**Background**

Film converting and packing plants move reels of film by hand from pallets to machine shafts. The lifting injures people, and dropped reels are scrapped. We build handling equipment for such plants and want a pneumatic manipulator: a hand-guided lifting arm that carries a reel, turns it between upright and level, and sets it on a shaft. We expect to sell 60 a year.

**Goals**

- Carry 100 kg. Today's reels are 280 mm across, 500 mm long and weigh about 26 kg. Heavier ones are coming.
- Pick up a 500 mm reel standing on the floor, and serve level shafts 600 to 1,700 mm above the floor.
- Reach 2.4 m from the machine's upright axis at all these heights, and swing through at least 290 degrees.
- Turn a reel through 90 degrees in 4 s or less.
- Let one operator steer a weightless load, whatever the reel weighs.
- Build cost below EUR 15,000.

**Constraints**

- Reels have 3 inch cores, 76.2 mm inside. The film's outer surface may not be touched.
- The only energy at the workplace is clean, dry air at 6 bar. Solvent vapour rules out electricity.
- The roof carries no load. The floor is uncracked concrete, at least 150 mm thick, and we may use 700 x 700 mm of it. Clear height is 4.2 m.
- Mass up to 550 kg, without the reel.
- If the air fails, or a hose bursts, the reel must neither fall nor come loose. A hanging reel cannot be released by mistake.
- The reel never rises or falls faster than 0.9 m/s.
- When parked, the arm resists a sideways push of 70 N at the handle at full reach.
- Indoor use, to EN 14238.

The designer's answer:

**What the reel does to the arm**

The payload is 981 N. With the arm stretched out and the reel level, its centre lies 3.24 m from the column's axis, so the payload alone overturns the column with 3.2 kN m. With the arm's own weight I estimate 6.7 kN m there and 3 kN m at the elbow. These two moments, more than the lift force, size the structure.

The roof is closed to me, so the arm stands on its own column. A counterweight would balance one reel only. On a tail of 240 mm behind a 1,250 mm beam, 100 kg also needs 520 kg of iron, which uses up the mass limit. Air in a cylinder balances any reel by a change of pressure.

A plain boom has another fault: the cylinder would feel how far out the reel hangs. I use a parallelogram, a beam with a slender link 185 mm above it. It keeps a head bracket plumb, and a level outer arm of 1,450 mm folds sideways under that bracket. The cylinder then feels the hanging weight and not the fold. The operator pushes the three upright axes round. Air motors would add cost and take away the feel of the load.

**Lift**

The cylinder hangs inside the column, turns with the turret and pulls down on the beam's tail. An outside cylinder would take working room. Pulling also keeps the rod from buckling. The lever is 1,250/240 = 5.2. The payload needs 981 x 5.2 = 5.1 kN at the tail, and I estimate 8 kN for the empty arm. A 160 mm bore with a 40 mm rod gives only 11.3 kN at 6 bar. A 200 mm bore gives 0.6 x π/4 x (200² - 40²) = 18.1 kN. The stroke of 292 mm swings the beam from 35 degrees down to 40 up, 1,520 mm at the reel. The tail pin sits 8 mm above the beam's line, which evens the balance over the stroke.

**Beam, link and elbow**

The beam is a welded box of 6 mm S355, 100 mm square at its pivots. With the outer arm out sideways, 3 kN m twists it: 3,000,000/(2 x 94 x 94 x 6) = 28 MPa. The sides are joggled out to 160 mm in the middle for stiffness, and stay narrow where they pass between the brackets' cheeks. At 40 degrees of lift, link and beam are only 141 mm apart, so the link carries 3/0.141 = 21 kN. The 35 mm bar buckles at about 98 kN, and its rod ends are rated at 68 kN.

The elbow spindle is 42CrMo4, 65 mm thick: 3 kN m gives 110 MPa, and about 200 in its R5 fillet. Two opposed taper roller bearings carry the arm, with about 26 kN on each. The outer arm is an 80 x 100 x 4 box section, at 75 MPa by its root. The post swivel repeats the scheme with 40 mm bearings.

At the column a single crossed roller bearing, 180 x 240 x 25, takes everything. The moment loads it with 2 x 6.7/0.21 = 64 kN against a static rating of 143. Its open middle lets the piston rod and hoses through. The column is a tapered octagon of 5 mm plate, 280 mm across at the top. Stress there is only about 23 MPa. Stiffness matters more, because a leaning axis lets the arm drift. Even with the top section all the way down, the column's bending lowers the reel by under 6 mm.

**Holding and turning a reel by its core**

Two cones of 4 degrees push three rubber-faced jaws out of a 72 mm mandrel. Jaws worked straight by a cylinder would let go without air. These cones lock themselves once friction exceeds tan 4° = 0.07. The 50 mm stroke opens the jaws from 73 to 80 mm across, which suits the 76.2 mm core.

A 100 x 320 cylinder tilts the head through a crank. Its lever is shortest, 137 mm, with the mandrel hanging, and there it still pulls with 605 N m. A level 100 kg reel needs 981 x 0.313 = 307 N m plus the head's own share, and at that end the cylinder pushes with 827 N m.

**When the air goes, or someone errs**

Springs of 3,000 N apply a brake at each upright axis, and air holds it off. That takes 5.5 of the 6 bar, so the pressure drop in the hoses while the lift fills must be worked out, or the brakes may drag. At a friction of 0.55 they hold about 300, 255 and 200 N m. One design of block, plunger and bought cylinder serves all three, which helps the cost. A blocking valve locks the air in the lift cylinder, and a hose-break valve shuts if the lift hose bursts. The grip and tilt tubes have no such guard, and on their dry film the cones' friction can fall below 0.07. Both cylinders need pilot-operated check valves in their ports.

Gripping and releasing take both hands, on shrouded buttons 430 mm apart. Release works only at the empty arm's balance pressure, as when the reel stands on something. But the pilot also falls that low while a reel sinks, or hangs with the lift on its lower stop. So release needs a further valve that feels whether the head carries the reel's weight. The "up" button has air only with the grip shut on a reel.

A 12 mm supply hose coils inside the column so that it can wind as the turret slews. Beyond it, one 16 mm bundle carries an 8 mm supply tube and up to four 4 mm signal tubes through beam and outer arm to the control box on the post. Pegs in polyurethane sleeves stop slew, elbow and swivel before the hoses wind too tight.

**Making sixty a year**

Castings for turret and head bracket would need patterns that sixty machines cannot pay back within the cost aim. Both are laser-cut S355 plates, welded, with pivot holes bored in line afterwards. So the plates stay flat, and stock is left where a fit must come true. Spindles, pins and cylinder ends are turned. The box is folded sheet. Bearings, seals, small cylinders, valves and rod ends are bought.

The lift cylinder is hung under the slew bearing on the bench and lowered through the column's neck. Its 210 mm barrel passes the 228 mm bore with its screw heads on. Top flange, turret, beam, head bracket and link follow. The outer arm goes up onto the elbow spindle from below, and post, tilt head, handle and box come last. The slew bearing has a grease nipple. Four screws open the control box. Reaching the lift cylinder means taking the turret off, which I accept.

**Check against the brief**

- Payload, 100 kg: met by calculation, with 13 to 14 kN needed of 18.1. Overload and core grip to be tested.
- Floor pick-up: met. The tilt axis comes down to 541 mm, and a 500 mm reel needs 563. Reels under about 478 mm must stand on something.
- Shafts at 600 to 1,700 mm: heights met, 421 to 1,942. The mandrel fills 240 mm of the core, so a shaft enters a 500 mm reel by 260 mm before the reel must slide across. The reel's centre, 250 mm in, is then 10 mm onto the shaft. A 290 mm mandrel would leave it 40 mm off, and the reel could tip. Only the nose is short, so the jaws keep their full length and grip. If their pads yield under a level 100 kg reel, its centre hangs 42 mm beyond the mandrel's full width, and the core bears on the root with 981 x 42/208 = 198 N, which is little. The 10 mm are little too, so that handover is to be tested.
- Reach, 2.4 m: met, 2.63 m at the top of the stroke and 2.93 with the beam level.
- Swing, 290 degrees: met, 324.
- Tilt in 4 s: throttles set for 3 s, to be tested.
- Weightless steering: two regulators bound the balance pressure, and the operator trims between them. To be tested.
- 3 inch core, film untouched: met. Only core and end face are touched.
- Air only: met, with no electric part. Sparks from static charge in the solvent vapour are still to be assessed. The jaw pads are of conductive rubber, so that a core's charge can drain into the mandrel. The phosphate and dry film on jaws and cones lie in its way, and may hold it back. The moving links must still be wired to earth. How the wires cross the joints, and where their lugs find bare metal, is to be worked out, and the resistance from pad to floor measured.
- Floor: the base, 600 mm square, fits. With the arm out over a corner, one M20 bonded anchor takes up to 6.7/0.707 = 9.5 kN. Bonded 125 mm deep in a 22 mm hole, it needs 125 + 2 x 22 = 169 mm of concrete by the usual rule, and the floor may have only 150. It must go no deeper than 106 mm, and its hold there is to be worked out and tested.
- Clear height, 4.2 m: met, 3.72, or 4.12 with the taller column.
- Mass, 550 kg: met by estimate, 430 to 470, with the taller column up to 490, to be weighed.
- Air loss, burst hose and release: missed as yet, because a burst grip or tilt tube can let the reel go, and the release doesn't yet feel the reel's weight. Each check valve needs a pilot tube from its cylinder's other side, and room for valves and tubes beside the turning head is to be worked out. Then all of it is to be tested. The lift has no mechanical brake, so trapped air holds it and it will feel springy. That air can also leak past the seals. How fast a parked reel sinks is to be measured, and from that whether the lift needs a mechanical lock.
- Speed, 0.9 m/s: throttles set for 0.8, to be tested.
- Parked push, 70 N: 297/3.6 = 82 N at the outermost handle loop. It rests on the lining's friction, to be tested.
- EN 14238: assessment still to be done.
- Cost: not costed, so EUR 15,000 isn't shown. Parts and hours must be priced before release. Hand-moved axes, welded plate and shared brake parts serve it.

Head clearance is missed: at the lowest lift, the outer arm's underside is about 1.6 m above the floor, at head height. Column and post must each grow by 400 mm, which lifts it to 2.0 m and adds about 20 kg. The swivel hangs lower and needs padding. The taller column would also carry the air's shut-off valve from 2.1 m up to 2.5 m, so that valve must move down within reach. Still to be worked out are the tilt cylinder's place on the longer post, the hoses' runs, and an air pipe up the column's outside, since the lift cylinder nearly fills the inside.

Not yet in the model below, and each holds up its release:

- check valves in the grip and tilt cylinders' ports
- earthing
- release valve that feels the reel's weight
- anchors bonded less deep
- taller column, longer post, padded swivel, lower shut-off valve

design.py (build123d, millimetres) builds the pieces and their assembly, and ends with product, the parts list, where each made piece names the folder of its shop programs. Its other words: bodies: what moves as one, the first standing still; joins: how the copies of a body hold; joints: a tree, each at 0 in the pose drawn; stops: copies that meet at the end of a range; loops: pins that close a linkage; followers: pushed along until they touch; springs: their two ends; cables: drawn only; order: each copy with the way it comes from, and how far; show: about six seconds of the product at work; stands: false if it is held, hung or bolted down; mounted: what a wall, door or bench holds; bends: pressed aside as the other moves; yearly: how many are made in a year; spec: the ratings, loads, sizes and flows of such a product; drives: what moves each axis; tools: tool points with their payload; tolerances: datums, sizes and fits that matter, by piece. Part 1 of 4:

FILE: design.py
"""Pneumatic column manipulator with a tilting, expanding reel mandrel.

Air carries the load: a cylinder inside the column pulls down the tail of a parallelogram arm.
The operator pushes the three upright axes round by hand, and each has a spring brake that air holds off.
"""

import functools
import math

from build123d import *


# ---------------------------------------------------------------- axes and pose
SHOULDER_X, SHOULDER_Z = 230, 2680
BEAM_L, TAIL_L, LINK_RISE = 1250, 240, 185
TAIL_RISE = 8  # the tail pin stands above the beam's line, which evens the balance over the stroke
ARM_DROP, ARM_L, TILT_DROP = 270, 1450, 1155
SLEW, LIFT, ELBOW, SWIVEL, TILT = 116.5, 13, 94, 141, 30
ELBOW_RANGE, TILT_RANGE = 150, 90
PAYLOAD, SUPPLY_BAR = 100, 6  # kg

# ---------------------------------------------------------------- column
BASE_W, BASE_T, ANCHOR_PITCH, DRAIN_D = 600, 25, 500, 60
FOOT_AF, TOP_AF, SHELL_TOP = 370, 280, 2185  # across the flats of the octagon
SHELL_T, SHELL_BEND = 5, 10
SHELL_H = SHELL_TOP - BASE_T
SHELL_LEAN = math.degrees(math.atan((FOOT_AF - TOP_AF) / 2 / SHELL_H))
INLET_Z, INLET_D, INLET_SCREWS = 2080, 22, [(-32, 16), (-32, -16)]
COLLAR_T = 10
NECK_D, NECK_BORE = 270, 228
FLANGE_D, FLANGE_BORE, FLANGE_T, FLANGE_TOP = 410, 222, 15, 2310
FLANGE_PCD, FLANGE_SCREWS = 255, 16
RING_BORE, RING_OD, RING_B, RING_ROLLER = 180, 240, 25, 9.5  # slew bearing
RING_NIP, RING_PLAY, FACED, FACED_D = 0.2, 0.02, 1, 274  # its rings are up to 0.12 under width; both plates that clamp them are faced after welding
NIPPLE_ANGLE = 101.25  # grease nipple, between two of the flange's screws
RING_Z = FLANGE_TOP - FLANGE_T + FACED - RING_B
NECK_Z = SHELL_TOP + COLLAR_T

# ---------------------------------------------------------------- slew hub and cylinder hanger
HUB_D, HUB_BORE, HUB_H, HUB_PILOT, HUB_PILOT_H = 200, 120, 60, 130, 5
TURRET_PCD, TURRET_SCREW_ANGLES = 165, [side + a for side in (0, 180) for a in (-36, -12, 12, 36)]
HANGER_PCD, HANGER_SCREWS, HANGER_T, HANGER_SLOT = 155, 8, 20, (116, 80)
HANGER_W, HANGER_Y = 50, 45.5
HANGER_PLATE = HANGER_T - FACED
TRUNNION_X, TRUNNION_Z = 12, 2020
TRUNNION_D, TRUNNION_BUSH, TRUNNION_L, TRUNNION_THREAD, TRUNNION_AF, TRUNNION_HEAD = 16, 18, 15, 20, 30, 10

# ---------------------------------------------------------------- lift cylinder, from its trunnion axis
BORE, BARREL_D, STROKE, ROD_D, SPIGOT_D = 200, 210, 292, 40, 199.7
NOSE_D, NOSE_H, HEAD_PLATE, HEAD_SPIGOT = 90, 30, 15, 35
ROD_BUSH_D, ROD_BUSH_L, ROD_SEAL_D, ROD_SEAL_H, SEAL_PLAY = 44, 40, 50, 7, 0.3
BARREL_SCREWS, BARREL_SCREW_EDGE, PORT_R = 6, 12, 72
RELIEF_D, RELIEF_L, RELIEF_LEAD, HEAD_STEP_D = 202.5, 17.5, 4.5, 202.2  # the seals pass the screw holes without touching, and enter the bore on a cone
HEAD_RING, HEAD_RING_GROOVE, HEAD_RING_W = (190, 5), 191.7, 5.6
BUFFER_D, BUFFER_BORE, BUFFER_T, BUFFER_SLOT = 110, 60, 6, 10
PISTON_D, PISTON_H, SOCKET_D, SOCKET_H = 199, 40, 32, 20
PISTON_SEAL_D, PISTON_SEAL_H, PISTON_SEAL_Z = 185, 10, -17
GUIDE_D, GUIDE_H, GUIDE_Z = 195, 10, -34
ROD_RING, ROD_RING_GROOVE, ROD_RING_W = (27, 2.5), 27.9, 3
CAP_SPIGOT, CAP_PLATE, CAP_RECESS, CAP_RECESS_H = 24, 6, 50, 16
ROD_L, ROD_GROUND, TOMMY_D, TOMMY_Z = 830, 39.92, 8, -70  # the chrome brings the rod to f7
BARREL_TOP = -NOSE_H - HEAD_PLATE
HEAD_BOTTOM = BARREL_TOP - HEAD_SPIGOT
CAP_TOP = HEAD_BOTTOM - 2 * BUFFER_T - STROKE - PISTON_H
BARREL_L = BARREL_TOP - CAP_TOP + CAP_SPIGOT
ROD_SEAL_Z = HEAD_BOTTOM + 9
G12, G18 = (20.96, 1.814), (9.73, 0.907)  # ISO 228 pipe threads

# ---------------------------------------------------------------- turret and head bracket
CHEEK_T, CHEEK_Y, WEB_T, FLOOR_T = 12, 80, 10, 20
CHEEK_GAP = 2 * (CHEEK_Y - CHEEK_T)
TURRET_Z = RING_Z + HUB_H
TURRET_BACK, TURRET_FRONT, TURRET_NOSE, TURRET_SLOPE = -115, 120, 310, 60
TURRET_BACK_H, TURRET_FRONT_L, TURRET_CROWN, TURRET_CROWN_R = 100, 230, 2910, 98
RELAY_AT, RELAY_SIZE, RELAY_SCREWS = (-35, 2440), (60, 40, 76), [(-17, 22), (17, 22)]
HEAD_HALF, HEAD_TOP, HEAD_FLOOR, HEAD_CORNER, BRAKE_TUBE_Z = 90, 230, -220, 90, -70
PIVOT_FLANGE_D, PIVOT_FLANGE_T, PIVOT_BOSS_D, PIVOT_BOSS_H, PIVOT_LIP_D, PIVOT_PCD = 136, 10, 90, 16, 62, 112
PIVOT_BORE, PIVOT_OD, PIVOT_B, PIVOT_FLOAT = 35, 72, 28, 0.5  # sealed 22207 spherical roller bearing
SLEEVE_D, SLEEVE_L, END_WASHER_D, END_WASHER_T = 48, 124, 46, 6
PIVOT_SPIGOT = CHEEK_Y - SLEEVE_L / 2
PIN_D, PIN_PLAY, KEEPER_PITCH, KEEPER_W, KEEPER_T = 25, 0.04, 32, 28, 5
LINK_BOSS_D = 50  # welded bosses carry each link pin close to its rod end
PILOT_PLAY, SEAT_TIGHT, HOUSING_TIGHT, SEAT_PLAY = 0.4, 0.022, 0.04, 0.02  # laser-cut pilots; m5 on a spindle; P7 in a housing; g6 or G7 where a ring or spigot slides

# ---------------------------------------------------------------- lifting beam and upper link
BEAM_H, BEAM_END_Y, BEAM_MID_Y, TAIL_R = 100, 50, 80, 60
BEAM_T, BEAM_BEND = 6, 14
BEAM_KNEES = (240, 305, 990, 1055)
BEAM_TOP_FROM, BEAM_BOTTOM_FROM, BEAM_HOSE_IN, BEAM_HOSE_OUT = -185, -165, -158, BEAM_L - 65
LINK_D, LINK_END = 35, 60
MALE_END = dict(bore=25, thread=24, ball_w=31, eye_w=22, eye=60, ball=42.86, length=94, threaded=57)  # ISO 12240-4
FEMALE_END = dict(bore=20, thread=20, ball_w=25, eye_w=18, eye=46, ball=34.93, length=77, threaded=33)

# ---------------------------------------------------------------- elbow, from the top of the outer arm
ELBOW_HUB_D, ELBOW_HUB_TOP, ELBOW_HUB_BOTTOM, ELBOW_WAIST, ELBOW_SEATS = 130, 10, -145, 88, (-28, -96)
ELBOW_BEARING = dict(bore=65, od=100, t=23, b=23, cup=17.5, roller=8.2, n=27, angle=17, lean=15.5, apex=-139.94, s=156.4)  # 32013 X
ELBOW_FLANGE_D, ELBOW_FLANGE_T, ELBOW_PCD, ELBOW_SCREWS, ELBOW_PILOT = 128, 18, 98, 6, 50
ELBOW_LAND, ELBOW_FILLET, ELBOW_SEAL_W = 80, 5, 10  # 3 kN m bends the spindle with 110 MPa, 200 in its fillet
ELBOW_NUT = dict(thread=65, pitch=2, d=85, high=12, rim=79, tips=92, tab=1.5, key=8)  # KM 13 nut and MB 13 tab washer
TAB_DEEP, KEYWAY_DEEP = 2.5, 3
ELBOW_CONE_SPACER, SWIVEL_CONE_SPACER = (75, 66), (50, 41)  # each nut clamps its cones on a spacer, faced to suit for the preload
ELBOW_FLANGE_TOP = ARM_DROP + HEAD_FLOOR - FLOOR_T
DISC_T, ELBOW_DISC_D, PILOT_H = 10, 350, 6

# ---------------------------------------------------------------- outer arm and post swivel
ARM_W, ARM_H, ARM_TIP = 80, 100, 46
TUBE_WALL, TUBE_R, ARM_CAP_T = 4, 8, 4
SADDLE_FROM, ARM_ROOT, ARM_HOSE_IN, ARM_HOSE_OUT = 50, 75, 380, ARM_L - 30
RIB_X, RIB_L, RIB_W, RIB_H, RIB_MITRE = 740, 400, 50, 20, 60
ARM_CLIP_AT, ARM_CLIP = (1150, 4), dict(d=16, wide=12, t=1, screw=16, end=22, bolt=5)
SWIVEL_FLANGE_D, SWIVEL_FLANGE_T, SWIVEL_GAP, SWIVEL_SCREW = 135, 12, 14, (22, 52)
SWIVEL_D, SWIVEL_BOTTOM, SWIVEL_WAIST, SWIVEL_SEATS = 85, -255, 60, (-171, -223)
SWIVEL_BEARING = dict(bore=40, od=68, t=19, b=19, cup=14.5, roller=6.6, n=22, angle=13.86, lean=12.36, apex=-114.3, s=126.16)  # 32008
SWIVEL_LAND, SWIVEL_SEAL_W, SWIVEL_PILOT = 50, 8, 40
SWIVEL_NUT = dict(thread=40, pitch=1.5, d=58, high=9, rim=50, tips=62, tab=1.25, key=6)  # KM 8 nut and MB 8 tab washer
SWIVEL_TOP = -ARM_H - SWIVEL_FLANGE_T - SWIVEL_GAP
POST_DISC_D, POST_DISC_TOP = 274, -270

# ---------------------------------------------------------------- parking brakes, from the face of the disc
EAR_T, EAR_W, EAR_REACH, EAR_NOSE = 12, 76, 65, 38
BRAKE_CYLINDER, BRAKE_FORCE = dict(side=75.5, length=70, pitch=56.5), 3000  # ISO 21287 face, 63 bore
COMPACT_ROD, COMPACT_NOSE, COMPACT_PORT = 16, 8, 8.2
BRAKE_GAP, LINING_D, LINING_T, LINING_SUNK, LINING_PLAY = 3, 30, 6, 3, 0.5  # at a friction of 0.55 the brakes hold 300, 255 and 200 N m
PLUNGER_D, PLUNGER_L, PLUNGER_STUD = 35, 36, 13
BLOCK_W, BLOCK_H = 70, 34
BLOCK_PIN_D, BLOCK_PIN_L, BLOCK_PIN_X = 8, 40, 27  # two spring pins take the blow of a stop peg
PLUNGER_Z = BRAKE_GAP + LINING_T - LINING_SUNK
BRAKE_FACE = PLUNGER_Z + PLUNGER_L + COMPACT_NOSE
SLEW_BRAKE_R, ELBOW_BRAKE_R, POST_BRAKE_R = EAR_REACH - TURRET_BACK, EAR_REACH + HEAD_HALF, 120
PEG_D, PEG_H, PEG_SLEEVE_D, POST_SLEEVE_D, PEG_SLEEVE_H = 22, 30, 40, 30, 25
SLEW_PEG_ANGLE, POST_PEG_ANGLE, POST_PEG_R = 200, 150, 121

# ---------------------------------------------------------------- post, tilt cylinder and tilt head
POST_W, POST_BOTTOM, BRIDGE_T = 80, -1000, 12
FORK_W, FORK_T, FORK_Y = 70, 10, 52
LUG_T, LUG_EYE, LUG_ROOT, LUG_KNEE, TILT_PIN = 20, 22, -368, 130, (185, -311)
TILT_PIN_D, TILT_BUSH_D, TILT_BUSH_FLANGE, TILT_BUSH_WALL = 20, 23, 30, 1.5
TILT_BORE, TILT_STROKE, TILT_BODY_D, TILT_BODY = 100, 320, 107, (-32, -500)
TILT_CAP, TILT_NOSE, TILT_ROD_D, CLEVIS_W = 48, (42, 35), 25, 50
CRANK = (147, 174)  # the cylinder's own ends stop the head at 0 and 90 degrees; its rod end sets the mandrel plumb
TOOL_T, TOOL_Y, TOOL_FLOOR, TOOL_BASE_T, TOOL_BOSS, CRANK_R = 10, 40, -43, 12, 32, 42
TOOL_BASE_SIZE, TOOL_THROAT = (130, 116), (65, 110)
MANDREL_X, STOP_DISC_D, STOP_DISC_T, WEDGE_HOLE = 120, 170, 8, 37
SENSOR_AT, SENSOR_H = (-53, 26), 30  # a plunger valve feels the reel through the stop disc

# ---------------------------------------------------------------- mandrel, down from its top face
CORE_D, REEL_D, REEL_L = 76.2, 280, 500  # 3 inch core
MANDREL_D, MANDREL_L, MANDREL_BORE, MANDREL_DEEP, MANDREL_NOSE = 72, 240, 36, 236, (44, 32)  # shorter than half a reel, so that a shaft gets under the reel's centre
MANDREL_PCD, MANDREL_SCREWS = 54, 6
GRIP_CYLINDER = dict(side=75.5, length=99, pitch=56.5)  # ISO 21287, 63 bore
GRIP_STROKE, GRIP_OUT, WEDGE_ANGLE = 50, 27, 4
CONE_D, CONE_L, CONE_LAND, CONE_BORE, WEDGE_SPACER_L = 35.7, 46, 4, 10.2, 47
JAWS, JAW_T, JAW_FROM, JAW_L, JAW_PLAY = 3, 12, -56, 150, 0.3
JAW_OUT, JAW_RELIEF, JAW_LEAD, PAD_L, PAD_T = 35.5, 20.5, 2, 106, 4
SPRING_CORD, SPRING_R, SPRING_W, SPRING_EDGE, SPRING_GROOVE = 4, 32, 5, 12, 58
MANDREL_TOP = TOOL_FLOOR - TOOL_BASE_T - STOP_DISC_T
WEDGE_TOP = TOOL_FLOOR - COMPACT_NOSE - GRIP_OUT - MANDREL_TOP
WEDGE_PITCH = WEDGE_SPACER_L + CONE_L
WEDGE_SLOPE = math.tan(math.radians(WEDGE_ANGLE))
CONE_TIP_D = CONE_D - 2 * (CONE_L - CONE_LAND) * WEDGE_SLOPE
SPRING_Z = (JAW_FROM - SPRING_EDGE, JAW_FROM - JAW_L + SPRING_EDGE)

# ---------------------------------------------------------------- outrigger and handle
CLAMP_Z, CLAMP_H, CLAMP_SPAN, CLAMP_PITCH, U_BOLT_Y = -872, 80, (-58, 115), 52, 45
TUBE_WAYS = [(72, -22), (98, -24), (98, 0), (72, 2), (72, 24), (98, 24)]  # the box's six tubes pass the clamp plate in grommets
RIG_T, RIG_ROOT_H, RIG_TIP_H, RIG_KNEE = 8, 72, 44, (310, -856)
STRUT_W, STRUT_H, STRUT_WALL, STRUT_R, STRUT_ANGLE = 50, 40, 4, 6, 69
P_CLIP_AT, P_CLIP = (200, -6), dict(d=12, wide=10, t=1.2, screw=14, end=19, bolt=4)  # on the strut's far side
HANDLE_X, HANDLE_Z, MOUNT_T, MOUNT_SIZE = 600, -1310, 8, (60, 182)
BAR_D, BAR_L, GRIP_D, GRIP_SPAN = 30, 580, 44, (92, 246)
GRIP_BUTTON_Z, SHROUD_D, GRIP_BUTTON_TAIL = 215, 18, 10  # one shrouded button in each grip, 430 apart: two hands, to ISO 13851
BUTTON_BLOCK, BUTTON_BLOCK_BACK, BUTTON_BLOCK_Z, BUTTON_Y, BLOCK_SCREW_Y = (62, 110, 42), -32, 70, 40, 21
DOG_D, DOG_L, SET_SCREW_L, SET_SCREW_UNDER = 5.5, 4.3, 20, 0.5  # each block is keyed to the bar by a dog point
LOOP_PIN_D, LOOP_PIN_L, LOOP_PIN_R = 5, 40, 10.5  # spring pins keep the loops from turning
BOSS_AF, BOSS_H, LOOP_D, LOOP_WALL, LOOP_R, LOOP_LEG, LOOP_SPLAY = 45, 28, 22, 2, 44, 44, 60
RAIL_D, RAIL_R, RAIL_X, RAIL_Z, RAIL_DEEP = 10, 15, 30, 255, 14
RAIL_HOLES = [(RAIL_Z, 10.2), (-RAIL_Z, 14)]  # the rail is bedded in epoxy; the wide hole takes up the bends' scatter
SPLITTER_X, SPLITTER_SIZE = 515, (24, 44, 32)
MOUNT_X = HANDLE_X + BUTTON_BLOCK_BACK - MOUNT_T
STRUT_L = (RIG_KNEE[1] - HANDLE_Z) / math.sin(math.radians(STRUT_ANGLE))
STRUT_FOOT = RIG_KNEE[0] + STRUT_L * math.cos(math.radians(STRUT_ANGLE))

# ---------------------------------------------------------------- control box, from the middle of its back
BOX_X, BOX_Z, BOX_W, BOX_H, BOX_D, BOX_T, BOX_BEND, BOX_LIP = -70, -510, 240, 330, 120, 2, 2, 27
BOX_BOLT_Y, BOX_SCREW, BOX_SPACER = 55, (90, 148), (130, 40)
VALVE_PLATE, VALVE_PLATE_T, PORT_Z, BUNDLE_X = (220, 290), 8, 35, -76
ISLAND_SIZE, ISLAND_SCREWS = (210, 60, 44), [(-98, -20), (-98, 20), (98, -20), (98, 20)]
REGULATORS, REGULATOR_SCREWS, RESERVOIR_AT = [(-80, 112), (0, 112)], [(-17, 17), (17, -17)], (80, 97)
RESERVOIR_SCREWS = [(-22, 30), (22, 30)]
OUTLETS = [(42, 12), (12, 8), (-14, 8), (-40, 8), (-66, 8), (-92, 8)]  # place and tube size: handle, grip twice, reel sensor, tilt twice
OUTLET_HOLES = {12: 20, 8: 17}  # for a grommet and for the bulkhead unions

# ---------------------------------------------------------------- hoses and screws
BUNDLE_D, BUNDLE_BEND, TWIN_D = 16, 50, 3
BUNDLE_BORES = [(6, -3, 0), *[(2.5, 5, a) for a in (-72, -24, 24, 72)]]  # bore, radius and angle of its 8 mm tube and its four of 4 mm
GLAND_THREAD, GLAND_H, GLAND_FOOT, GLAND_NOSE, GLAND_BEND = 25, 26, 6, 10, 45
PITCH = {4: 0.7, 5: 0.8, 6: 1, 8: 1.25, 10: 1.5, 12: 1.75, 16: 2}
CLEAR = {4: 4.5, 5: 5.5, 6: 6.6, 8: 9, 10: 11, 12: 13.5, 16: 17.5, 20: 22}
LOW, HIGH = (Align.CENTER, Align.CENTER, Align.MIN), (Align.CENTER, Align.CENTER, Align.MAX)
UP, DOWN, FORE, AFT, LEFT, RIGHT = (0, 0, 1), (0, 0, -1), (1, 0, 0), (-1, 0, 0), (0, 1, 0), (0, -1, 0)


# ================================================================ shared geometry
def polar(r, angle):
    return r * math.cos(math.radians(angle)), r * math.sin(math.radians(angle))


def bolt_circle(pcd, count, start=0):
    return [polar(pcd / 2, start + 360 * k / count) for k in range(count)]


def four(x, y):
    return [(x, y), (-x, y), (-x, -y), (x, -y)]


def peg_angle(r, sleeve=PEG_SLEEVE_D):
    """How far from the middle of a brake block a stop peg at radius r meets its side."""
    return math.degrees(math.asin((BLOCK_W + sleeve) / 2 / r))


def facing(frame, point, way, x_dir=None):
    """A place in a link's frame with its z along way."""
    return frame * Plane(point, x_dir=x_dir or (LEFT if abs(way[0]) > 0.9 else FORE), z_dir=way).location


def outline(corners, plane=Plane.XY):
    """A flat shape through corners (x, y) or (x, y, radius)."""
    with BuildSketch(plane) as sketch:
        turn = sum(a[0] * b[1] - b[0] * a[1] for a, b in zip(corners, corners[1:] + corners[:1]))
        Polygon(*[c[:2] for c in (corners if turn > 0 else corners[::-1])], align=None)
        for x, y, *radius in corners:
            if radius:
                fillet(sketch.vertices().sort_by_distance((x, y, 0))[0], radius[0])
    return sketch.sketch


def profile(steps):
    """Half the section of a round piece about z, through steps (diameter, z) or (diameter, z, chamfer)."""
    with BuildSketch(Plane.XZ) as sketch:
        Polygon(*[(s[0] / 2, s[1]) for s in steps], align=None)
        for d, z, *size in steps:
            if size:
                chamfer(sketch.vertices().sort_by_distance((d / 2, z, 0))[0], size[0])
    return sketch.sketch


def core_depth(d, depth, pitch=None):
    """A blind thread is drilled three pitches deeper than it is tapped."""
    return depth + 3 * (pitch or PITCH[d])


def core_d(d, pitch=None):
    return round(d - (pitch or PITCH[d]) + 0.001, 1)


@functools.cache
def drilled(d, depth):
    """The room of a blind hole below z = 0, with the drill's point."""
    with BuildPart() as hole:
        revolve(profile([(0, 0), (0, -depth - 0.3 * d), (d, -depth), (d, 0)]), axis=Axis.Z)
    return hole.part


@functools.cache
def tapped(d, depth, pitch=None):
    """The room of a blind thread below z = 0."""
    with BuildPart() as hole:
        add(drilled(core_d(d, pitch), core_depth(d, depth, pitch)))
        Cylinder(d / 2, depth, align=HIGH)
    return hole.part


@functools.cache
def tube(d, bore, length):
    with BuildPart() as piece:
        Cylinder(d / 2, length, align=LOW)
        Hole(bore / 2)
    return piece.part


def box_section(w, h, wall, r, plane=Plane.XY):
    with BuildSketch(plane) as sketch:
        RectangleRounded(w, h, r)
        RectangleRounded(w - 2 * wall, h - 2 * wall, r - wall, mode=Mode.SUBTRACT)
    return sketch.sketch


# ================================================================ frames of the links
TAIL_ARM, TAIL_ANGLE = math.hypot(TAIL_L, TAIL_RISE), math.degrees(math.atan2(TAIL_RISE, TAIL_L))


def tail_pin(lift):
    """The tail pin, seen from the lift cylinder's trunnion."""
    x, z = polar(-TAIL_ARM, lift - TAIL_ANGLE)
    return SHOULDER_X + x - TRUNNION_X, SHOULDER_Z + z - TRUNNION_Z


def lift_angle(reach):
    """The beam's angle at which the tail pin is that far from the trunnion."""
    x, z = SHOULDER_X - TRUNNION_X, SHOULDER_Z - TRUNNION_Z
    span = math.hypot(x, z)
    return TAIL_ANGLE + math.degrees(math.atan2(z, x) - math.acos((span**2 + TAIL_ARM**2 - reach**2) / (2 * span * TAIL_ARM)))


def crank_pin(tilt):
    """The crank pin, seen from the tilt cylinder's upper pin."""
    x, z = polar(math.hypot(*CRANK), math.degrees(math.atan2(CRANK[1], CRANK[0])) - tilt)
    return x - TILT_PIN[0], z - TILT_DROP - TILT_PIN[1]


REACH_OUT = LINK_END + ROD_L + HEAD_BOTTOM - BUFFER_T
LIFT_LOW, LIFT_HIGH = lift_angle(REACH_OUT), lift_angle(REACH_OUT - STROKE)
TILT_CLOSED = (math.hypot(*crank_pin(0)) + math.hypot(*crank_pin(TILT_RANGE)) - TILT_STROKE) / 2
LIFT_REACH, TILT_REACH = math.hypot(*tail_pin(LIFT)), math.hypot(*crank_pin(TILT))

COLUMN = Location()
INLET = Pos(TOP_AF / 2 + (FOOT_AF - TOP_AF) / 2 * (SHELL_TOP - INLET_Z) / SHELL_H, 0, INLET_Z) * Rot(0, 90 - SHELL_LEAN, 0)
TURRET = Rot(0, 0, SLEW)
SHOULDER = TURRET * Pos(SHOULDER_X, 0, SHOULDER_Z)
BEAM = SHOULDER * Rot(0, -LIFT, 0)
LINK = SHOULDER * Pos(0, 0, LINK_RISE) * Rot(0, -LIFT, 0)
HEAD = BEAM * Pos(BEAM_L, 0, 0) * Rot(0, LIFT, 0)
ARM = HEAD * Pos(0, 0, -ARM_DROP) * Rot(0, 0, ELBOW)
TIP = ARM * Pos(ARM_L, 0, 0)
POST = TIP * Rot(0, 0, SWIVEL)
TOOL = POST * Pos(0, 0, -TILT_DROP) * Rot(0, TILT, 0)
MANDREL = TOOL * Pos(MANDREL_X, 0, MANDREL_TOP)
BARREL = TURRET * Pos(TRUNNION_X, 0, TRUNNION_Z) * Rot(0, math.degrees(math.atan2(*tail_pin(LIFT))), 0)
ROD = BARREL * Pos(0, 0, LIFT_REACH)
PISTON = ROD * Pos(0, 0, -LINK_END - ROD_L)
TILTER = POST * Pos(TILT_PIN[0], 0, TILT_PIN[1]) * Rot(0, math.degrees(math.atan2(*[-v for v in crank_pin(TILT)])), 0)
TILT_ROD = TILTER * Pos(0, 0, -TILT_REACH)
HANDLE = POST * Pos(HANDLE_X, 0, HANDLE_Z)
STRUT = POST * Pos(RIG_KNEE[0], 0, RIG_KNEE[1]) * Rot(0, STRUT_ANGLE, 0)
BOX = facing(POST, (BOX_X, 0, BOX_Z), AFT, RIGHT)
BRAKES = [TURRET * Rot(0, 0, 180) * Pos(SLEW_BRAKE_R, 0, FLANGE_TOP), HEAD * Pos(ELBOW_BRAKE_R, 0, DISC_T - ARM_DROP), TIP * Rot(0, 0, 180) * Pos(POST_BRAKE_R, 0, POST_DISC_TOP)]
JAW_FRAMES = [MANDREL * Rot(0, 0, 360 * k / JAWS) for k in range(JAWS)]


# ================================================================ column
def make_base_plate():
    with BuildPart() as plate:
        with BuildSketch():
            RectangleRounded(BASE_W, BASE_W, 10)
        extrude(amount=BASE_T)
        with Locations(*four(ANCHOR_PITCH / 2, ANCHOR_PITCH / 2)):
            Hole(CLEAR[20] / 2)  # for M20 chemical anchors
        Hole(DRAIN_D / 2)  # vents the column
    return plate.part


def half_octagon(across, z):
    def side(apothem, radius):
        flat = apothem * math.tan(math.pi / 8)
        return [(0, -apothem), (flat, -apothem, radius), (apothem, -flat, radius), (apothem, flat, radius), (flat, apothem, radius), (0, apothem)]

    return outline(side(across / 2, SHELL_BEND + SHELL_T) + side(across / 2 - SHELL_T, SHELL_BEND)[::-1], Plane.XY.offset(z))


def make_column_shell():
    with BuildPart() as shell:
        loft([half_octagon(FOOT_AF, BASE_T), half_octagon(TOP_AF, SHELL_TOP)], ruled=True)
    return shell.part


def make_column_inlet_shell():
    with BuildPart() as shell:
        add(make_column_shell())
        with Locations(INLET):
            Hole(INLET_D / 2, 2 * SHELL_T)
            with Locations(*INLET_SCREWS):
                Hole(5 / 2, 2 * SHELL_T)  # M5
    return shell.part


def make_column_collar():
    with BuildPart() as collar:
        with BuildSketch() as flat:
            RegularPolygon(TOP_AF / 2, 8, major_radius=False, rotation=22.5)
            fillet(flat.vertices(), SHELL_BEND + SHELL_T)
        extrude(amount=COLLAR_T)
        Hole(NECK_BORE / 2 + 1)
    return collar.part


NIPPLE = facing(Rot(0, 0, NIPPLE_ANGLE), (NECK_D / 2, 0, RING_Z - NECK_Z + RING_B / 2), FORE)


def make_column_neck():
    seat, bore = RING_Z - NECK_Z, RING_OD + RING_PLAY
    top = seat + RING_B - RING_NIP  # the top flange nips the bearing's split ring
    with BuildPart() as neck:
        revolve(profile([(NECK_BORE, 0, 1), (NECK_D, 0), (NECK_D, top, 0.5), (bore, top, 1), (bore, seat), (NECK_BORE, seat, 1)]), axis=Axis.Z)
        with Locations(*[(*p, top) for p in bolt_circle(FLANGE_PCD, FLANGE_SCREWS)]):
            add(tapped(8, 18), mode=Mode.SUBTRACT)
        with Locations(NIPPLE):
            Hole(6 / 2, NECK_D - RING_OD)  # M6
    return neck.part


def make_top_flange(faced=True):
    """Clamps the slew bearing, and is the disc of the slew brake. All three brakes' tracks are masked from the powder."""
    with BuildPart() as flange:
        Cylinder(FLANGE_D / 2, FLANGE_T, align=LOW)
        Hole(FLANGE_BORE / 2)
        with Locations(*bolt_circle(FLANGE_PCD, FLANGE_SCREWS)):
            Hole(CLEAR[8] / 2)
        with Locations(polar(SLEW_BRAKE_R, SLEW_PEG_ANGLE)):
            Hole((PEG_D + PILOT_PLAY) / 2)
        if faced:
            Cylinder(FACED_D / 2, FACED, align=LOW, mode=Mode.SUBTRACT)
    return flange.part


def make_stop_peg():
    """Set into its disc, and welded from both sides."""
    with BuildPart() as peg:
        with Locations((0, 0, -DISC_T)):
            Cylinder(PEG_D / 2, DISC_T + PEG_H, align=LOW)
    return peg.part


# ================================================================ slew hub and hanger
TURRET_SCREWS = [polar(TURRET_PCD / 2, a) for a in TURRET_SCREW_ANGLES]


def make_slew_hub():
    top, seat = HUB_H + HUB_PILOT_H, RING_BORE - RING_PLAY
    with BuildPart() as hub:
        revolve(profile([(HUB_BORE, RING_NIP, 1), (seat, RING_NIP, 1), (seat, RING_B), (HUB_D, RING_B, 0.5), (HUB_D, HUB_H, 1), (HUB_PILOT, HUB_H), (HUB_PILOT, top, 1), (HUB_BORE, top, 1)]), axis=Axis.Z)
        with Locations(*[(*p, HUB_H) for p in TURRET_SCREWS]):
            add(tapped(12, 19), mode=Mode.SUBTRACT)
        with Locations(*[facing(COLUMN, (*p, RING_NIP), DOWN) for p in bolt_circle(HANGER_PCD, HANGER_SCREWS)]):
            add(tapped(12, 19), mode=Mode.SUBTRACT)
    return hub.part


def make_hanger_plate(stock=0):
    """Clamps the slew bearing's inner ring, and carries the two hanger bars."""
    with BuildPart() as plate:
        with BuildSketch():
            Circle(HUB_D / 2)
            SlotOverall(*HANGER_SLOT, mode=Mode.SUBTRACT)  # piston rod and three hoses
        extrude(amount=HANGER_PLATE + stock)
        with Locations(*bolt_circle(HANGER_PCD, HANGER_SCREWS)):
            Hole(CLEAR[12] / 2)
    return plate.part


def fork_plate(width, height, thickness, hole):
    with BuildPart() as plate:
        with BuildSketch():
            Rectangle(width, height, align=(Align.CENTER, Align.MIN))
            Circle(width / 2)
        extrude(amount=thickness)
        Hole(hole / 2)
    return plate.part


def make_hanger_bar():
    return fork_plate(HANGER_W, RING_Z - HANGER_PLATE - TRUNNION_Z, HANGER_T, TRUNNION_THREAD)  # M20 x 1.5


def make_trunnion_screw():
    end = -HANGER_T - TRUNNION_L + 1
    with BuildPart() as screw:
        with BuildSketch():
            RegularPolygon(TRUNNION_AF / 2, 6, major_radius=False)
        extrude(amount=TRUNNION_HEAD)
        revolve(profile([(0, end), (TRUNNION_D - PIN_PLAY, end, 1), (TRUNNION_D - PIN_PLAY, -HANGER_T), (TRUNNION_THREAD, -HANGER_T, 1.2), (TRUNNION_THREAD, -3),
                         (TRUNNION_THREAD - 2.4, -3), (TRUNNION_THREAD - 2.4, 0), (0, 0)]), axis=Axis.Z)
    return screw.part


# ================================================================ lift cylinder
def round_barrel(frame, d, z):
    """The places of the radial screws at one end of the barrel."""
    return [facing(frame * Rot(0, 0, 360 * (k + 0.5) / BARREL_SCREWS), (d / 2, 0, z), FORE) for k in range(BARREL_SCREWS)]


def make_lift_barrel():
    with BuildPart() as barrel:
        revolve(profile([(BORE, -BARREL_L, 1.5), (BARREL_D, -BARREL_L), (BARREL_D, 0), (RELIEF_D, 0, 0.5), (RELIEF_D, -RELIEF_L), (BORE, -RELIEF_L - RELIEF_LEAD)]), axis=Axis.Z)
        with Locations(*round_barrel(COLUMN, BARREL_D, -BARREL_SCREW_EDGE), *round_barrel(COLUMN, BARREL_D, BARREL_SCREW_EDGE - BARREL_L)):
            Hole(8.5 / 2, 10)
    return barrel.part


HEAD_RING_Z = HEAD_BOTTOM + 9


def make_cylinder_head():
    ring, clear = (HEAD_RING_Z - HEAD_RING_W / 2, HEAD_RING_Z + HEAD_RING_W / 2), ROD_D + 0.6
    step = BARREL_TOP - RELIEF_L
    with BuildPart() as head:
        revolve(profile([(clear, HEAD_BOTTOM, 1), (SPIGOT_D, HEAD_BOTTOM, 1.5), (SPIGOT_D, ring[0]), (HEAD_RING_GROOVE, ring[0]), (HEAD_RING_GROOVE, ring[1]), (SPIGOT_D, ring[1]),
                         (SPIGOT_D, step), (HEAD_STEP_D, step, 0.5), (HEAD_STEP_D, BARREL_TOP), (BARREL_D, BARREL_TOP), (BARREL_D, -NOSE_H, 1), (NOSE_D, -NOSE_H), (NOSE_D, NOSE_H, 1.5),
                         (ROD_BUSH_D, NOSE_H, 1), (ROD_BUSH_D, NOSE_H - ROD_BUSH_L - 1), (clear, NOSE_H - ROD_BUSH_L - 1),
                         (clear, ROD_SEAL_Z + ROD_SEAL_H), (ROD_SEAL_D, ROD_SEAL_Z + ROD_SEAL_H), (ROD_SEAL_D, ROD_SEAL_Z - SEAL_PLAY), (clear, ROD_SEAL_Z - SEAL_PLAY)]), axis=Axis.Z)
        with Locations(*round_barrel(COLUMN, HEAD_STEP_D, BARREL_TOP - BARREL_SCREW_EDGE)):
            add(tapped(8, 18), mode=Mode.SUBTRACT)
        with Locations(*[facing(COLUMN, (0, s * NOSE_D / 2, 0), (0, s, 0)) for s in (1, -1)]):
            add(drilled(TRUNNION_BUSH, TRUNNION_L + 1), mode=Mode.SUBTRACT)
        with Locations((-PORT_R, 0, -NOSE_H)):
            Hole(19 / 2)
            Hole(G12[0] / 2, 18)  # G1/2 port
    return head.part


def make_cylinder_cap():
    bottom = -CAP_SPIGOT - CAP_PLATE
    with BuildPart() as cap:
        revolve(profile([(0, bottom), (BARREL_D, bottom, 1), (BARREL_D, -CAP_SPIGOT), (SPIGOT_D, -CAP_SPIGOT), (SPIGOT_D, 0, 1.5), (CAP_RECESS, 0, 1), (CAP_RECESS, -CAP_RECESS_H), (0, -CAP_RECESS_H)]), axis=Axis.Z)
        with Locations(*round_barrel(COLUMN, SPIGOT_D, BARREL_SCREW_EDGE - CAP_SPIGOT)):
            add(tapped(8, 18), mode=Mode.SUBTRACT)
        with Locations((-PORT_R, 0, bottom)):
            Hole(19 / 2)
            Hole(G12[0] / 2, 18)  # G1/2 vent
    return cap.part


def make_piston():
    seal, guide = (PISTON_SEAL_Z - SEAL_PLAY, PISTON_SEAL_Z + PISTON_SEAL_H), (GUIDE_Z - 0.2, GUIDE_Z + GUIDE_H + 0.2)
    with BuildPart() as piston:
        revolve(profile([(CLEAR[16], -PISTON_H, 0.5), (PISTON_D, -PISTON_H, 1), (PISTON_D, guide[0]), (GUIDE_D, guide[0]), (GUIDE_D, guide[1]), (PISTON_D, guide[1]),
                         (PISTON_D, seal[0]), (PISTON_SEAL_D, seal[0]), (PISTON_SEAL_D, seal[1]), (PISTON_D, seal[1]), (PISTON_D, 0, 1),
                         (SOCKET_D, 0, 1.2), (SOCKET_D, -SOCKET_H - 1), (CLEAR[16], -SOCKET_H - 1)]), axis=Axis.Z)
    return piston.part


ROD_RING_Z = -SOCKET_H / 2


def make_piston_rod():
    spigot, ring = SOCKET_D - 0.06, (ROD_RING_Z - ROD_RING_W / 2, ROD_RING_Z + ROD_RING_W / 2)
    with BuildPart() as rod:
        revolve(profile([(0, -SOCKET_H), (spigot, -SOCKET_H, 1), (spigot, ring[0]), (ROD_RING_GROOVE, ring[0]), (ROD_RING_GROOVE, ring[1]), (spigot, ring[1]),
                         (spigot, 0), (ROD_GROUND, 0), (ROD_GROUND, ROD_L, 1.5), (0, ROD_L)]), axis=Axis.Z)
        with Locations((0, 0, ROD_L)):
            add(tapped(24, 40, 2), mode=Mode.SUBTRACT)
        with Locations(facing(COLUMN, (0, 0, -SOCKET_H), DOWN)):
            add(tapped(16, 32), mode=Mode.SUBTRACT)
        with Locations(facing(COLUMN, (0, 0, ROD_L + TOMMY_Z), FORE)):
            Hole(TOMMY_D / 2)  # takes a tommy bar to screw the rod onto its rod end
    return rod.part


def make_stroke_buffer():
    """Its slot lets the air onto the whole piston at the end of the stroke."""
    with BuildPart() as buffer:
        add(tube(BUFFER_D, BUFFER_BORE, BUFFER_T))
        Box(BUFFER_D, BUFFER_SLOT, BUFFER_T, align=(Align.MAX, Align.CENTER, Align.MIN), mode=Mode.SUBTRACT)
    return buffer.part


# ================================================================ turret, head bracket and main pivots
PIVOT_SCREWS = bolt_circle(PIVOT_PCD, 4, 45)


def make_turret_base():
    with BuildPart() as base:
        extrude(outline([(TURRET_BACK, -CHEEK_Y), (TURRET_FRONT, -CHEEK_Y), (TURRET_FRONT, CHEEK_Y), (TURRET_BACK, CHEEK_Y)]), FLOOR_T)
        Hole((HUB_PILOT + PILOT_PLAY) / 2)
        with Locations(*TURRET_SCREWS):
            Hole(CLEAR[12] / 2)
    return base.part


def cheek(corners, stock, tapped_holes=(), clear_holes=()):
    """A side plate about its main pivot, with the link pin above. Stock is left in the pivot's hole until the weldment is bored."""
    with BuildPart() as plate:
        extrude(outline(corners), CHEEK_T)
        Hole(PIVOT_BOSS_D / 2 - stock)
        with Locations(*PIVOT_SCREWS):
            Hole(10 / 2)  # M10
        with Locations((0, LINK_RISE)):
            Hole(PIN_D / 2)
        for points, d in ((tapped_holes, 8), (clear_holes, CLEAR[6])):
            if points:
                with Locations(*points):
                    Hole(d / 2)
    return plate.part


def turret_corners():
    slope, foot = math.tan(math.radians(TURRET_SLOPE)), TURRET_Z + FLOOR_T
    back = foot + TURRET_BACK_H
    corners = [(TURRET_BACK, foot), (TURRET_FRONT, foot), (TURRET_NOSE, foot + (TURRET_NOSE - TURRET_FRONT) * slope, 70), (TURRET_NOSE, TURRET_CROWN, TURRET_CROWN_R),
               (TURRET_BACK + (TURRET_CROWN - back) / slope, TURRET_CROWN, TURRET_CROWN_R), (TURRET_BACK, back)]
    return [(x - SHOULDER_X, z - SHOULDER_Z, *r) for x, z, *r in corners]


KEEPER_HOLE = (-KEEPER_PITCH, LINK_RISE)
RELAY_HOLES = [(RELAY_AT[0] + x - SHOULDER_X, RELAY_AT[1] + z - SHOULDER_Z) for x, z in RELAY_SCREWS]


def make_turret_left_cheek(stock=0):
    return cheek(turret_corners(), stock, clear_holes=RELAY_HOLES)


def make_turret_right_cheek(stock=0):
    return cheek(turret_corners(), stock, tapped_holes=[KEEPER_HOLE])


def web(length, holes=()):
    with BuildPart() as plate:
        Box(CHEEK_GAP, length, WEB_T, align=(Align.CENTER, Align.MIN, Align.MIN))
        for y, d in holes:
            with Locations((0, y)):
                Hole(d / 2)
    return plate.part


def make_turret_back():
    return web(TURRET_BACK_H)


def make_turret_front():
    return web(TURRET_FRONT_L)


def make_head_cheek(stock=0):
    return cheek([(-HEAD_HALF, HEAD_FLOOR), (HEAD_HALF, HEAD_FLOOR), (HEAD_HALF, HEAD_TOP), (-HEAD_HALF, HEAD_TOP, HEAD_CORNER)], stock, tapped_holes=[KEEPER_HOLE])


def make_head_front():
    return web(HEAD_TOP - HEAD_FLOOR, [(BRAKE_TUBE_Z - HEAD_FLOOR, 8 + GROMMET_RIM)])  # the brake tube passes in a grommet


def make_head_base():
    with BuildPart() as base:
        Box(2 * HEAD_HALF, 2 * CHEEK_Y, FLOOR_T, align=LOW)
        Hole((ELBOW_PILOT + PILOT_PLAY) / 2)
        with Locations(*bolt_circle(ELBOW_PCD, ELBOW_SCREWS)):
            Hole(CLEAR[12] / 2)
    return base.part


def make_bearing_flange():
    """The outer rings slide in their seats, and the two flanges' lips leave them the weldment's scatter."""
    seat, spigot, lip = PIVOT_OD + SEAT_PLAY, PIVOT_BOSS_D - SEAT_PLAY, SLEEVE_L / 2 + PIVOT_B + PIVOT_FLOAT - CHEEK_Y
    with BuildPart() as flange:
        revolve(profile([(seat, -PIVOT_SPIGOT, 1), (spigot, -PIVOT_SPIGOT, 1), (spigot, 0), (PIVOT_FLANGE_D, 0, 0.5), (PIVOT_FLANGE_D, PIVOT_FLANGE_T, 1.5), (PIVOT_BOSS_D, PIVOT_FLANGE_T),
                         (PIVOT_BOSS_D, PIVOT_BOSS_H, 2), (PIVOT_LIP_D, PIVOT_BOSS_H, 1), (PIVOT_LIP_D, lip), (seat, lip)]), axis=Axis.Z)
        with Locations(*PIVOT_SCREWS):
            Hole(CLEAR[10] / 2)
    return flange.part


def make_pivot_sleeve(stock=0):
    """Stock is left in its bore until the beam is welded."""
    half, bore = SLEEVE_L / 2, PIVOT_BORE - 2 * stock
    with BuildPart() as sleeve:
        revolve(profile([(bore, -half, 1 + stock), (SLEEVE_D, -half, 1), (SLEEVE_D, half, 1), (bore, half, 1 + stock)]), axis=Axis.Z)
    return sleeve.part


SHAFT_END = SLEEVE_L / 2 + PIVOT_B


def make_pivot_shaft():
    half, d = SHAFT_END - 1, PIVOT_BORE - SEAT_PLAY  # short, so that the end washers clamp the inner rings
    with BuildPart() as shaft:
        revolve(profile([(0, -half), (d, -half, 1), (d, half, 1), (0, half)]), axis=Axis.Z)
        with Locations((0, 0, half), facing(COLUMN, (0, 0, -half), DOWN)):
            add(tapped(12, 26), mode=Mode.SUBTRACT)
    return shaft.part


def make_end_washer():
    with BuildPart() as washer:
        revolve(profile([(CLEAR[12], 0), (END_WASHER_D, 0), (END_WASHER_D, END_WASHER_T, 1), (CLEAR[12], END_WASHER_T)]), axis=Axis.Z)
    return washer.part


def make_link_pin():
    with BuildPart() as pin:
        revolve(profile([(0, -CHEEK_Y), (PIN_D - PIN_PLAY, -CHEEK_Y, 1.5), (PIN_D - PIN_PLAY, CHEEK_Y, 0.5), (0, CHEEK_Y)]), axis=Axis.Z)
        with Locations((0, 0, CHEEK_Y)):
            add(tapped(8, 15), mode=Mode.SUBTRACT)
    return pin.part


def make_pin_keeper():
    with BuildPart() as keeper:
        with BuildSketch():
            with Locations((-KEEPER_PITCH / 2, 0)):
                SlotCenterToCenter(KEEPER_PITCH, KEEPER_W)
        extrude(amount=KEEPER_T)
        with Locations((0, 0), (-KEEPER_PITCH, 0)):
            Hole(CLEAR[8] / 2)
    return keeper.part


SPACER_OFF = 0.5
LINK_BOSS_L = (CHEEK_GAP - MALE_END["ball_w"]) / 2 - SPACER_OFF
SPACERS = {  # outside, wall, length
    "Tail spacer": (32, 3, (2 * (BEAM_END_Y - BEAM_T) - MALE_END["ball_w"]) / 2 - 2 * SPACER_OFF),
    "Crank spacer": (25, 2, (2 * TOOL_Y - FEMALE_END["ball_w"]) / 2 - 2 * SPACER_OFF),
    "Swivel spacer": (20, 5, SWIVEL_GAP),
    "Wedge spacer": (16, 2.5, WEDGE_SPACER_L),
}


def spacer(name):
    d, wall, length = SPACERS[name]
    return tube(d, d - 2 * wall, length)


def make_link_boss():
    return tube(LINK_BOSS_D, PIN_D, LINK_BOSS_L)


def make_tail_spacer():
    return spacer("Tail spacer")


def make_crank_spacer():
    return spacer("Crank spacer")


def make_swivel_spacer():
    return spacer("Swivel spacer")


def make_elbow_cone_spacer():
    return tube(*ELBOW_CONE_SPACER, ELBOW_SEATS[0] - ELBOW_SEATS[1])


def make_swivel_cone_spacer():
    return tube(*SWIVEL_CONE_SPACER, SWIVEL_SEATS[0] - SWIVEL_SEATS[1])


def make_wedge_spacer():
    return spacer("Wedge spacer")


CIRCLIP_GROOVE, CIRCLIP_SLOT, CIRCLIP_T, CIRCLIP_PLAY = {20: 19, 25: 23.9}, 1.3, 1.2, 0.5  # DIN 471


def clipped_pin(d, grip):
    near = grip / 2 + CIRCLIP_PLAY
    far, body, groove = near + CIRCLIP_SLOT, d - PIN_PLAY, CIRCLIP_GROOVE[d]
    end = [(body, near), (groove, near), (groove, far), (body, far), (body, far + 3, 1), (0, far + 3)]
    with BuildPart() as pin:
        revolve(profile([(d, -z, *c) for d, z, *c in end[::-1]] + end), axis=Axis.Z)
    return pin.part


def make_tail_pin():
    return clipped_pin(PIN_D, 2 * BEAM_END_Y)


def make_clevis_pin():
    return clipped_pin(TILT_PIN_D, CLEVIS_W)


def make_crank_pin():
    return clipped_pin(TILT_PIN_D, 2 * (TOOL_Y + TOOL_T))


def make_tilt_pin():
    return clipped_pin(TILT_PIN_D, 2 * (FORK_Y + FORK_T))


# ================================================================ lifting beam and upper link
def beam_line(inset, start, end):
    """A side of the beam in plan, inset from its outer face."""
    shift = inset * math.tan(math.atan2(BEAM_MID_Y - BEAM_END_Y, BEAM_KNEES[1] - BEAM_KNEES[0]) / 2)
    narrow, wide, hollow, round_ = BEAM_END_Y - inset, BEAM_MID_Y - inset, BEAM_BEND + inset, BEAM_BEND + BEAM_T - inset
    a, b, c, d = BEAM_KNEES
    return [(start, narrow), (a + shift, narrow, hollow), (b + shift, wide, round_), (c - shift, wide, round_), (d - shift, narrow, hollow), (end, narrow)]


def beam_elevation(length, rise):
    """The side plate's outline, for that distance between its pivots."""
    with BuildSketch() as flat:
        with BuildLine():
            upper = Polyline((-TAIL_L, TAIL_R), (0, BEAM_H / 2), (length, BEAM_H / 2))
            ThreePointArc((length, BEAM_H / 2), (length + BEAM_H / 2, 0), (length, -BEAM_H / 2))
            mirror(upper, Plane.XZ)
            ThreePointArc((-TAIL_L, TAIL_R), (-TAIL_L - TAIL_R, 0), (-TAIL_L, -TAIL_R))
        make_face()
        with Locations((0, 0), (length, 0)):
            Circle((SLEEVE_D + PILOT_PLAY) / 2, mode=Mode.SUBTRACT)
        with Locations((-TAIL_L, rise)):
            Circle(PIN_D / 2, mode=Mode.SUBTRACT)
    return flat.sketch


def beam_side(rise):
    """Both sides are bent from one blank, and differ only in the tail pin's hole. The right one lies upside down."""
    start, end = -TAIL_L - 2 * TAIL_R, BEAM_L + BEAM_H
    with BuildPart() as side:
        extrude(outline(beam_line(0, start, end) + beam_line(BEAM_T, start, end)[::-1]), BEAM_H, both=True)
        extrude(Plane.XZ * beam_elevation(BEAM_L, rise), 2 * BEAM_MID_Y, both=True, mode=Mode.INTERSECT)
    return side.part


def make_beam_side():
    return beam_side(TAIL_RISE)


def make_beam_right_side():
    return beam_side(-TAIL_RISE)


def beam_plate(start, gland):
    line = beam_line(BEAM_T, start, BEAM_L)
    with BuildPart() as plate:
        extrude(outline([(x, -y, *r) for x, y, *r in line] + line[::-1]), BEAM_T)
        with Locations((gland, 0)):
            Hole(GLAND_THREAD / 2)  # M25 x 1.5
    return plate.part


def make_beam_top():
    return beam_plate(BEAM_TOP_FROM, BEAM_HOSE_IN)


def make_beam_bottom():
    return beam_plate(BEAM_BOTTOM_FROM, BEAM_HOSE_OUT)


def make_upper_link():
    length = BEAM_L - 2 * LINK_END
    with BuildPart() as link:
        Cylinder(LINK_D / 2, length, align=LOW)
        with Locations((0, 0, length), facing(COLUMN, (0, 0, 0), DOWN)):
            add(tapped(24, 40, 2), mode=Mode.SUBTRACT)
    return link.part


# ================================================================ elbow, outer arm and post swivel
def keyway(seat, way, thread, key, **_):
    """The room for a tab washer's tongue, from the bearing's face at seat out to the spindle's end."""
    with BuildPart() as slot:
        with BuildSketch(Plane((thread / 2 - KEYWAY_DEEP, 0, seat + way * thread / 2), x_dir=UP, z_dir=FORE)):
            SlotCenterToCenter(thread, key)
        extrude(amount=KEYWAY_DEEP)
    return slot.part


def threaded_end(seat, way, thread, pitch, high, tab, **_):
    """A spindle's steps from the thread's relief, inside the bearing whose face is at seat, out to its end."""
    relief, end = thread - 1.6 * pitch, seat + way * (tab + high + 1.5)
    return [(relief, seat - 4 * way), (relief, seat - way), (thread, seat - way), (thread, end, 0.8 * pitch), (0, end)]


ELBOW_UNDER = ELBOW_FLANGE_TOP - ELBOW_FLANGE_T
ELBOW_UPPER, ELBOW_LOWER = ELBOW_SEATS[0] + ELBOW_BEARING["t"], ELBOW_SEATS[1] - ELBOW_BEARING["t"]
ELBOW_TIGHT, ELBOW_SLIDING = ELBOW_BEARING["bore"] + SEAT_TIGHT, ELBOW_BEARING["bore"] - SEAT_PLAY

def make_elbow_spindle(stock=0):
    """The upper cone is pressed on; the lower one slides on after the arm. Stock is left for grinding."""
    top, tight, sliding = ELBOW_FLANGE_TOP, ELBOW_TIGHT + 2 * stock, ELBOW_SLIDING + 2 * stock
    with BuildPart() as spindle:
        revolve(profile([*threaded_end(ELBOW_LOWER, -1, **ELBOW_NUT)[::-1], (ELBOW_SLIDING, ELBOW_LOWER + 4), (sliding, ELBOW_LOWER + 7), (sliding, ELBOW_SEATS[0] - 2), (tight, ELBOW_SEATS[0]),
                         (tight, ELBOW_UNDER), (ELBOW_FLANGE_D, ELBOW_UNDER, 0.5), (ELBOW_FLANGE_D, top, 1), (ELBOW_PILOT, top), (ELBOW_PILOT, top + PILOT_H, 1), (0, top + PILOT_H)]), axis=Axis.Z)
        fillet(spindle.edges().filter_by(GeomType.CIRCLE).sort_by_distance((tight / 2, 0, ELBOW_UNDER))[0], ELBOW_FILLET)
        with Locations(*[(*p, top) for p in bolt_circle(ELBOW_PCD, ELBOW_SCREWS)]):
            Hole(12 / 2, ELBOW_FLANGE_T)  # M12
        add(keyway(ELBOW_LOWER, -1, **ELBOW_NUT), mode=Mode.SUBTRACT)
    return spindle.part


def make_elbow_collar():
    """Bridges the spindle's fillet: the upper cone's shoulder, and the seal's land."""
    bore, high = ELBOW_TIGHT + PIN_PLAY, ELBOW_UNDER - ELBOW_UPPER
    with BuildPart() as collar:
        revolve(profile([(bore, 0, 0.5), (ELBOW_LAND, 0, 1.5), (ELBOW_LAND, high), (bore, high, ELBOW_FILLET + 0.2)]), axis=Axis.Z)
    return collar.part


def make_elbow_hub(stock=0):
    """Stock is left in its seats until saddle and disc are welded on."""
    seat, (upper, lower) = ELBOW_BEARING["od"] - HOUSING_TIGHT - 2 * stock, ELBOW_SEATS
    with BuildPart() as hub:
        revolve(profile([(seat, ELBOW_HUB_BOTTOM, 1 + stock), (ELBOW_HUB_D, ELBOW_HUB_BOTTOM, 2), (ELBOW_HUB_D, ELBOW_HUB_TOP, 1), (seat, ELBOW_HUB_TOP, 1 + stock),
                         (seat, upper), (ELBOW_WAIST, upper), (ELBOW_WAIST, lower), (seat, lower)]), axis=Axis.Z)
    return hub.part


ELBOW_PEGS = [polar(ELBOW_BRAKE_R, s * (ELBOW_RANGE + peg_angle(ELBOW_BRAKE_R))) for s in (1, -1)]


def make_elbow_disc():
    with BuildPart() as disc:
        Cylinder(ELBOW_DISC_D / 2, DISC_T, align=LOW)
        Hole((ELBOW_HUB_D + PILOT_PLAY) / 2)
        with Locations(*ELBOW_PEGS):
            Hole((PEG_D + PILOT_PLAY) / 2)
    return disc.part


def make_arm_saddle():
    # seats the square-cut tube on the round hub: the tube is too long to notch on the mill
    with BuildPart() as saddle:
        with BuildSketch(Plane.YZ.offset(SADDLE_FROM)):
            RectangleRounded(ARM_W, ARM_H, 3)
        extrude(amount=ARM_ROOT - SADDLE_FROM)
        Cylinder(ELBOW_HUB_D / 2, 2 * ARM_H, mode=Mode.SUBTRACT)
    return saddle.part


def make_outer_arm():
    with BuildPart() as arm:
        extrude(box_section(ARM_W, ARM_H, TUBE_WALL, TUBE_R, Plane.YZ.offset(ARM_ROOT)), ARM_L + ARM_TIP - ARM_ROOT)
        with Locations((ARM_HOSE_IN, 0, ARM_H / 2), (ARM_HOSE_OUT, 0, ARM_H / 2)):
            Hole(GLAND_THREAD / 2, 2 * TUBE_WALL)  # M25 x 1.5
        with Locations((*ARM_CLIP_AT, ARM_H / 2)):
            Hole(ARM_CLIP["bolt"] / 2, 2 * TUBE_WALL)  # M5
    return arm.part


def make_arm_cap():
    with BuildPart() as cap:
        with BuildSketch():
            RectangleRounded(ARM_W, ARM_H, TUBE_R)
        extrude(amount=ARM_CAP_T)
    return cap.part


def make_arm_rib():
    run = RIB_H / 2 * math.tan(math.radians(RIB_MITRE))
    with BuildPart() as rib:
        extrude(outline([(-RIB_L / 2 - run, -RIB_H / 2), (RIB_L / 2 + run, -RIB_H / 2), (RIB_L / 2 - run, RIB_H / 2), (-RIB_L / 2 + run, RIB_H / 2)], Plane.XZ), RIB_W / 2, both=True)
    return rib.part


SWIVEL_SCREWS = four(*SWIVEL_SCREW)


def make_swivel_plate():
    with BuildPart() as plate:
        Cylinder(SWIVEL_FLANGE_D / 2, SWIVEL_FLANGE_T, align=LOW)
        with Locations(*SWIVEL_SCREWS):
            Hole(CLEAR[8] / 2)
    return plate.part


def make_swivel_housing():
    seat, (upper, lower), under = SWIVEL_BEARING["od"] - HOUSING_TIGHT, SWIVEL_SEATS, SWIVEL_TOP - SWIVEL_FLANGE_T
    with BuildPart() as housing:
        revolve(profile([(seat, SWIVEL_BOTTOM, 1), (SWIVEL_D, SWIVEL_BOTTOM, 1), (SWIVEL_D, under), (SWIVEL_FLANGE_D, under, 1), (SWIVEL_FLANGE_D, SWIVEL_TOP, 1), (seat, SWIVEL_TOP, 1),
                         (seat, upper), (SWIVEL_WAIST, upper), (SWIVEL_WAIST, lower), (seat, lower)]), axis=Axis.Z)
        with Locations(*SWIVEL_SCREWS):
            Hole(CLEAR[8] / 2)
    return housing.part


SWIVEL_UPPER, SWIVEL_LOWER = SWIVEL_SEATS[0] + SWIVEL_BEARING["t"], SWIVEL_SEATS[1] - SWIVEL_BEARING["t"]
SWIVEL_SLIDING = SWIVEL_BEARING["bore"] - SEAT_PLAY


def make_swivel_spindle():
    """It turns with its load, so both cones slide on, as in a wheel hub."""
    foot = POST_DISC_TOP
    with BuildPart() as spindle:
        revolve(profile([(0, foot - PILOT_H), (SWIVEL_PILOT, foot - PILOT_H, 1), (SWIVEL_PILOT, foot), (SWIVEL_FLANGE_D, foot, 0.5), (SWIVEL_FLANGE_D, foot + SWIVEL_FLANGE_T, 1),
                         (SWIVEL_LAND, foot + SWIVEL_FLANGE_T), (SWIVEL_LAND, SWIVEL_LOWER, 1), (SWIVEL_SLIDING, SWIVEL_LOWER), (SWIVEL_SLIDING, SWIVEL_UPPER - 4),
                         *threaded_end(SWIVEL_UPPER, 1, **SWIVEL_NUT)]), axis=Axis.Z)
        with Locations(*[(*p, foot) for p in SWIVEL_SCREWS]):
            Hole(8 / 2)  # M8
        add(keyway(SWIVEL_UPPER, 1, **SWIVEL_NUT), mode=Mode.SUBTRACT)
    return spindle.part


# ================================================================ parking brakes
BRAKE_SCREWS = four(BRAKE_CYLINDER["pitch"] / 2, BRAKE_CYLINDER["pitch"] / 2)
BLOCK_PINS = [(BLOCK_PIN_X, 0), (-BLOCK_PIN_X, 0)]
